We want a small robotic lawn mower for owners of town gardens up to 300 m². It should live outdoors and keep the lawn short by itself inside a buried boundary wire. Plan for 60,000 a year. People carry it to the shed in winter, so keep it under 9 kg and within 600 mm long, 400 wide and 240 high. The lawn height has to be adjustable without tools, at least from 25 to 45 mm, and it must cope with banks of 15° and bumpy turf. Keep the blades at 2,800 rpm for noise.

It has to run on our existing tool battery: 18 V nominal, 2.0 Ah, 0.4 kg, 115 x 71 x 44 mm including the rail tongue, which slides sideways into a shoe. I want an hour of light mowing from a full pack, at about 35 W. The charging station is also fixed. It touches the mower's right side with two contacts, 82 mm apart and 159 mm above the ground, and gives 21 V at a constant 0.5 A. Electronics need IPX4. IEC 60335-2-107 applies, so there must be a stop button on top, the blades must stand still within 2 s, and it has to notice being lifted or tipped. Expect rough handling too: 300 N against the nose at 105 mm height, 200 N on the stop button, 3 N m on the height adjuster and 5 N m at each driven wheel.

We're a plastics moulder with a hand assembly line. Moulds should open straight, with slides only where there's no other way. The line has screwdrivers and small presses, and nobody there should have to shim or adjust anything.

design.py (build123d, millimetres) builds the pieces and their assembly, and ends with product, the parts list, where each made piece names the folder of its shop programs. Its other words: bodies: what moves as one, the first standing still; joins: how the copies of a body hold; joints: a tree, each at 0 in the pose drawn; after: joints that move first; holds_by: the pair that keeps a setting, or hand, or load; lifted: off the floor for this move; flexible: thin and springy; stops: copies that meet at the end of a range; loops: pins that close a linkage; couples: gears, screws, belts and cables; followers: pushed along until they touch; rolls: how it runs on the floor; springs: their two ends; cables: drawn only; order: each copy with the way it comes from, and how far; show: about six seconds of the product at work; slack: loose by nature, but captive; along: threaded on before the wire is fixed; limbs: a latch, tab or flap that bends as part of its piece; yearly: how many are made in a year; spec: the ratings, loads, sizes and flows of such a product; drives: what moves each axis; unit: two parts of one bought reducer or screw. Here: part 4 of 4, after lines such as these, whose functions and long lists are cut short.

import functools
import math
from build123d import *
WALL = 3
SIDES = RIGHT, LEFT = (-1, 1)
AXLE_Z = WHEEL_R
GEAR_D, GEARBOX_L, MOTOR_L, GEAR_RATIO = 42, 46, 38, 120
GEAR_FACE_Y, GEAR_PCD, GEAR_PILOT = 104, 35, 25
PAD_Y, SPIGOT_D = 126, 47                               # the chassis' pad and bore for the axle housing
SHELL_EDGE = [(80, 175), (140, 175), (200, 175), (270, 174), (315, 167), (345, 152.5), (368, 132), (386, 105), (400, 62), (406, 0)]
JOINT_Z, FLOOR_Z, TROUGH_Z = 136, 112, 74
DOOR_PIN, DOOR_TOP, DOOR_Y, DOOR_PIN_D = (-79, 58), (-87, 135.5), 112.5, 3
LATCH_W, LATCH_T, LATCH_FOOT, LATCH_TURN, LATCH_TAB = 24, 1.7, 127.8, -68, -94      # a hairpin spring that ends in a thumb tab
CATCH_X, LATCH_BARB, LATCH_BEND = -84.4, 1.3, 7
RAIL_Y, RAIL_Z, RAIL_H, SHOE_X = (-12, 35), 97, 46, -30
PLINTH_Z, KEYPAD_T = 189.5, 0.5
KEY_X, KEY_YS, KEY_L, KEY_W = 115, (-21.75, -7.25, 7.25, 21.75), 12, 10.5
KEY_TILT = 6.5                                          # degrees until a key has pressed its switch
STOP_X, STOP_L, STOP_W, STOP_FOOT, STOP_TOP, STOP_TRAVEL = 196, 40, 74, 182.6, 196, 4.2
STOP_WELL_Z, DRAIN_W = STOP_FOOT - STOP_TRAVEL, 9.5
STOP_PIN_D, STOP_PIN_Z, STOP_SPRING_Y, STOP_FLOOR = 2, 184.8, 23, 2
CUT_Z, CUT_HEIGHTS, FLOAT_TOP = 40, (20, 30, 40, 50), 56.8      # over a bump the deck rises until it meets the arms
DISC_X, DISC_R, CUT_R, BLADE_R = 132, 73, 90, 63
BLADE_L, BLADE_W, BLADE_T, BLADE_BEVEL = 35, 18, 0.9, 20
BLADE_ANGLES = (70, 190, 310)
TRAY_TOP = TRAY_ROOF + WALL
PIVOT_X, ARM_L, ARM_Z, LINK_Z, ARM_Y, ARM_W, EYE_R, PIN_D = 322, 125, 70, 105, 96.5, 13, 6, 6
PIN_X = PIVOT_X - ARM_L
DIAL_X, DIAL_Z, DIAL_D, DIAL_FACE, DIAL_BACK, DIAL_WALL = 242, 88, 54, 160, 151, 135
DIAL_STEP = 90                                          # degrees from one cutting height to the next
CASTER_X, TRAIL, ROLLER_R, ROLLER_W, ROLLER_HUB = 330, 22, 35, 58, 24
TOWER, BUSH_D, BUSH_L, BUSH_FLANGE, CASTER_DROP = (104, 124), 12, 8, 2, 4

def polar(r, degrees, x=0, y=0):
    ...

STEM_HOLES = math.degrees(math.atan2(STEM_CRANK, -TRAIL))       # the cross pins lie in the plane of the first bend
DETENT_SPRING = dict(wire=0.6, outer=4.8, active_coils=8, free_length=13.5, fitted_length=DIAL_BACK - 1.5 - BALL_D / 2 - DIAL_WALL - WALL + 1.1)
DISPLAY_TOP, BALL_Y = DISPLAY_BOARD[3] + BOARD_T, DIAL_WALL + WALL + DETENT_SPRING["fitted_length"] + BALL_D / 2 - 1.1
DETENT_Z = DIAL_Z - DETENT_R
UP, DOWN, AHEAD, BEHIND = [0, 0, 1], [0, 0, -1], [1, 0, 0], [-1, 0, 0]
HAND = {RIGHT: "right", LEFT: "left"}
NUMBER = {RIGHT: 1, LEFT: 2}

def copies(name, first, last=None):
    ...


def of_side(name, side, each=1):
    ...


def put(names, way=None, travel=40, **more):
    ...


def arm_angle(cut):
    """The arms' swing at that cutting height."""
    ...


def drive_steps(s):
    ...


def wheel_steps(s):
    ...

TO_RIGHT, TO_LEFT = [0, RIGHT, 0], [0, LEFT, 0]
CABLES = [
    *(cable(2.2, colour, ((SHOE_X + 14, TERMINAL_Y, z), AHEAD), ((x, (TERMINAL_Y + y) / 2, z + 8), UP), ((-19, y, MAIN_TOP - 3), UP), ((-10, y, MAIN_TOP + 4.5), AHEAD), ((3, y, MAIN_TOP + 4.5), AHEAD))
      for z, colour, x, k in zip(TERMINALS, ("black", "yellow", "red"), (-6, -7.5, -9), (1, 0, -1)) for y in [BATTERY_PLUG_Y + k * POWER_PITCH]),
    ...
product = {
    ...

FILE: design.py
    "joints": [
        *({"name": f"{HAND[s]} {part}", "type": "hinge", "on": "frame", "moves": f"{HAND[s]} {part}", "at": [0, s * y, AXLE_Z], "axis": [0, 1, 0]} for part, y in (("wheel", PAD_Y), ("rotor", GEAR_FACE_Y - GEARBOX_L)) for s in SIDES),
        {"name": "deck lift", "type": "hinge", "on": "frame", "moves": "arm", "at": [PIVOT_X, ARM_Y, ARM_Z], "axis": [0, 1, 0], "range": [arm_angle(CUT_HEIGHTS[0]), arm_angle(FLOAT_TOP)],
         "after": {"height dial": -2 * DIAL_STEP}, "holds_by": "load"},
        {"name": "deck pins", "type": "hinge", "on": "arm", "moves": "deck", "at": [PIN_X, ARM_Y, ARM_Z], "axis": [0, 1, 0]},
        *({"name": f"{HAND[s]} link", "type": "hinge", "on": "frame", "moves": f"{HAND[s]} link", "at": [PIVOT_X, s * ARM_Y, LINK_Z], "axis": [0, 1, 0]} for s in SIDES),
        {"name": "blade disc", "type": "hinge", "on": "deck", "moves": "disc", "at": [DISC_X, 0, CUT_Z + TRAY_TOP], "axis": UP},
        *({"name": f"blade {k}", "type": "hinge", "on": "disc", "moves": f"blade {k}", "at": [*polar(BLADE_R, a, DISC_X), CUT_Z + BLADE_T / 2], "axis": UP, "slack": True} for k, a in enumerate(BLADE_ANGLES, 1)),
        {"name": "height dial", "type": "hinge", "on": "frame", "moves": "dial", "at": [DIAL_X, DIAL_WALL + 7, DIAL_Z], "axis": [0, 1, 0], "range": [-2 * DIAL_STEP, DIAL_STEP],
         "after": {"deck lift": arm_angle(CUT_HEIGHTS[-1] + 1)}, "holds_by": ["Detent ball-1", "Height dial-1"]},
        {"name": "detent", "type": "slide", "on": "frame", "moves": "ball", "at": [DIAL_X, BALL_Y, DETENT_Z], "axis": [0, 1, 0], "range": [-1.3, 0.1]},
        {"name": "caster", "type": "turn-slide", "on": "frame", "moves": "caster", "at": [CASTER_X, 0, sum(TOWER) / 2], "axis": UP, "range": [-CASTER_DROP, 0], "holds_by": "load", "lifted": True},
        {"name": "roller", "type": "hinge", "on": "caster", "moves": "roller", "at": [CASTER_X - TRAIL, 0, ROLLER_R], "axis": [0, 1, 0]},
        {"name": "stop button", "type": "slide", "on": "frame", "moves": "stop button", "at": [STOP_X, 0, STOP_FOOT + 2], "axis": UP, "range": [-STOP_TRAVEL, 0]},
        {"name": "battery door", "type": "hinge", "on": "frame", "moves": "door", "at": [DOOR_PIN[0], DOOR_Y + 1, DOOR_PIN[1]], "axis": [0, -1, 0], "range": [0, 122], "after": {"door latch": LATCH_BEND},
         "holds_by": ["Battery door-1", "Rear cover-1"]},
    ],
    "loops": [{"between": [f"{HAND[s]} link", "deck"], "at": [PIN_X, s * ARM_Y, LINK_Z], "axis": [0, 1, 0]} for s in SIDES],
    "couples": [{"follows": f"{HAND[s]} rotor", "drive": f"{HAND[s]} wheel", "ratio": GEAR_RATIO, "between": of_side("Wheel motor rotor", s) + of_side("Gearbox carrier", s), "unit": True} for s in SIDES],
    "followers": [{"joint": "detent", "between": ["Detent ball-1", "Height dial-1"], "toward": 1}],
    "stops": [{"joint": "height dial", "at": a, "between": ["Height dial-1", "Left panel-1"]} for a in (-2 * DIAL_STEP, DIAL_STEP)]
    + [{"joint": "stop button", "at": z, "between": ["Stop button-1", other]} for z, other in ((-STOP_TRAVEL, "Upper housing-1"), (0, "Button pin-1"))]
    + [{"joint": "deck lift", "at": arm_angle(cut), "between": pair} for cut, pair in ((CUT_HEIGHTS[0], ["Follower pin-1", "Height cam-1"]), (FLOAT_TOP, ["Guard tray-1", "Deck arm-1"]))]
    + [{"joint": "battery door", "at": 0, "between": ["Battery door-1", "Rear cover-1"]}],
    "limbs": [{"name": "door latch", "of": "Battery door-1", "box": [[LATCH_TAB - 1, -LATCH_W / 2 - 0.5, DOOR_TOP[1] - 3], [LATCH_TURN - 3, LATCH_W / 2 + 0.5, JOINT_Z + LATCH_BARB + 1]],
               "at": [LATCH_TURN - 3, 0, DOOR_TOP[1] - 1.2], "axis": [0, -1, 0], "range": [0, LATCH_BEND]},
              *({"name": f"key {k}", "of": "Key mat-1", "box": [[KEY_X - KEY_L / 2 - 0.1, y - KEY_W / 2 - 0.1, DISPLAY_TOP + 5], [KEY_X + KEY_L / 2 + 0.1, y + KEY_W / 2 + 0.1, PLINTH_Z + 1]],
                 "at": [KEY_X - KEY_L / 2, y, PLINTH_Z - WALL - 0.4], "axis": [0, 1, 0], "range": [0, KEY_TILT]} for k, y in enumerate(KEY_YS, 1))],
    "springs": [*({"copy": f"Stop spring-{NUMBER[s]}", "from": ["frame", [STOP_X, s * STOP_SPRING_Y, STOP_WELL_Z]], "to": ["stop button", [STOP_X, s * STOP_SPRING_Y, STOP_TOP - 2]]} for s in SIDES),
                {"copy": "Detent spring-1", "from": ["frame", [DIAL_X, DIAL_WALL + WALL, DETENT_Z]], "to": ["ball", [DIAL_X, DIAL_WALL + WALL + DETENT_SPRING["fitted_length"], DETENT_Z]]}],
    "drives": [*({"joint": f"{HAND[s]} wheel", "by": of_side("Wheel motor stator", s) + of_side("Wheel motor rotor", s), "rated": 3, "peak": 5, "speed": 180, "brake": False} for s in SIDES),
               {"joint": "blade disc", "by": ["Blade motor stator-1", "Blade motor rotor-1"], "rated": 0.15, "peak": 0.3, "speed": 2800 * 6, "brake": False}],
    "rolls": {"along": AHEAD, "wheels": [["right wheel", "Tread-1"], ["left wheel", "Tread-2"], ["roller", "Inner roller half-1", "Outer roller half-1"]]},
    "cables": CABLES,
    "order": [
        put("Chassis-1"), put("Caster bush-1", DOWN), put(["Caster bush-2", "Vent-1"], UP), put([*copies("Battery terminal", 3), "USB socket-1"], BEHIND), put("Battery shoe-1", BEHIND), put(copies("Shoe screw", 2), BEHIND),
        *drive_steps(RIGHT), *drive_steps(LEFT),
        {"group": "roller", "steps": [put("Inner roller half-1"), put("Outer roller half-1", [0, -1, 0])]},
        {"group": "caster", "steps": [put("Caster stem-1"), put("Stem pin-1", [*polar(1, STEM_HOLES), 0], 20), put("Stem washer-1", UP, 50), put("Push-on washer-1", [0, -1, 0], 70), put("@roller", [0, -1, 0], 70), put("Push-on cap-1", [0, -1, 0])]},
        put("@caster", DOWN, 90), put("Stem washer-2", UP), put("Stem pin-2", [*polar(1, STEM_HOLES), 0], 14), put("Lift magnet-1", UP), put("Caster boot-1", UP),
        put(["Main board-1", "Sensor board-1"], UP), put(copies("Board screw", 7), UP),
        {"group": "arm", "steps": [put("Deck arm-1"), put("Follower pin-1", TO_LEFT)]},
        {"group": "deck", "steps": [
            put("Guard tray-1"), put(["Blade motor stator-1", "Blade motor rotor-1"], UP), put(copies("Motor screw, thread lock", 3), DOWN), put("Cup O-ring-1", UP, 60), put("Motor cup-1", UP, 70), put("Grommet-2", UP), put(copies("Cup screw", 3), DOWN),
            put("Blade hub-1", DOWN), put("Spindle washer-1", DOWN), put("Spindle screw, thread lock-1", DOWN), put("@arm", UP, 60), put(copies("Deck link", 2), UP),
            *(put([f"Link pin-{NUMBER[s]}", f"Link pin-{NUMBER[s] + 2}"], [0, s, 0]) for s in SIDES), put(copies("Pin clip", 4), BEHIND, 15), put(["Right pivot cap-1", "Left pivot cap-1"], AHEAD),
            *(put([f"Pivot pin-{NUMBER[s]}", f"Pivot pin-{NUMBER[s] + 2}"], [0, s, 0]) for s in SIDES)]},
        # the blade motor's plug goes up through the dome to the open main board, and the grommet is then closed round its leads
        put("@deck", DOWN, 110), put(copies("Pivot screw", 2), DOWN), put("Grommet-1", UP),
        {"group": "left panel", "steps": [put("Left panel-1"), put("Height cam-1", path=[[0, -1, 0], [0, -45, 0]]), put("Detent spring-1", [0, 1, 0]), put("Detent ball-1", [0, 1, 0]), put("Height dial-1", [0, 1, 0]), put("Dial screw-1", [0, -1, 0], 50)]},
        put("@left panel", TO_LEFT, 60), put("Panel screw-2", DOWN, 100), put("Housing seal-1", UP),
        {"group": "display", "steps": [put("Display board-1"), put(["LED display-1", "LED digits-1"], UP)]},
        {"group": "charging block", "steps": [put("Charging holder-1"), put(copies("Charging strip", 2), [0, -1, 0]), put("Charging block-1", [0, 1, 0]), put(copies("Holder screw", 2), [0, 1, 0], 50)]},
        {"group": "stop button", "steps": [put("Stop button-1"), put(copies("Stop magnet", 4), DOWN)]},
        {"group": "top", "steps": [
            put("Upper housing-1"), put([*copies("Rain pin", 2), "Display window-1", "Accessory cover-1"], UP), put("Keypad-1", UP), put("Wire seal-1", [0, -1, 0]), put("Key mat-1", DOWN, 60), put("@display", DOWN, 60),
            put(copies("Board screw", 8, 13), DOWN, 60), put(copies("Stop spring", 2), UP), put("@stop button", UP), *(put(of_side("Button pin", s, 2), [0, s, 0], 15) for s in SIDES),
            put("Shell-1", UP, 150), put(copies("Shell screw", 5), DOWN, 100),
            put("@charging block", [0, -1, 0.15], 90), put(copies("Block screw", 2), DOWN, 100)]},
        # the three leads of the top are plugged in while it is held 150 over the chassis
        put("@top", UP, 150), put(copies("Sealing washer", 2), DOWN, 100), put(copies("Housing screw", 6), DOWN, 100), put("Front skirt-1", DOWN, 90), put(copies("Long screw", 3), DOWN, 90), put("Module cover-1", DOWN, 100), put(copies("Module screw", 2), DOWN, 100),
        put("Right panel-1", DOWN, 90), put([*copies("Long screw", 4, 5), "Panel screw-1"], DOWN, 100),
        put("Rear cover-1", UP, 70), put("Battery bay-1", DOWN, 90), put(copies("Long screw", 6, 7), DOWN, 100), put("Battery-1", path=[[0, RAIL_Y[1] - RAIL_Y[0] + 1, 0], [-70, 0, 0]]),
        put("Battery door-1", BEHIND), *(put(f"Door pin-{NUMBER[s]}", [0, s, 0], 14) for s in SIDES),
        *wheel_steps(RIGHT), *wheel_steps(LEFT),
        {"group": "disc", "steps": [put("Blade disc-1"), put(copies("Blade insert", 3), DOWN), put(copies("Blade", 3), DOWN), put(copies("Blade screw, thread lock", 3), DOWN)]},
        put("@disc", DOWN), put("Centre cap-1", DOWN), put(copies("Disc screw, thread lock", 3), DOWN),
    ],
    "show": [{"move": {"height dial": -DIAL_STEP, "deck lift": arm_angle(CUT_HEIGHTS[1] + 0.3)}, "seconds": 1}, {"move": {"roll": 450, "blade disc": -2160}, "seconds": 3, "steady": True}, {"move": {"stop button": -STOP_TRAVEL}, "seconds": 0.4},
             {"move": {"stop button": 0}, "seconds": 0.4}, {"move": {"height dial": DIAL_STEP, "deck lift": arm_angle(CUT_HEIGHTS[3] + 0.4)}, "seconds": 1.2}],
    "spec": {"size": [500, 360, 210], "grams": 8000, "volts": 18, "watts": 35, "ip": 4, "run_hours": 1, "rpm": 2800, "use": "outdoor",      # power and hours are those of light mowing
             "loads": [{"joint": "height dial", "newton_metres": 3}, {"joint": "stop button", "newtons": 200}, *({"joint": f"{HAND[s]} wheel", "newton_metres": 5} for s in SIDES),
                       {"on": "Shell-1", "newtons": 300, "way": BEHIND, "at": [SHELL_EDGE[-1][0] - 2, 0, 105]}]},
}
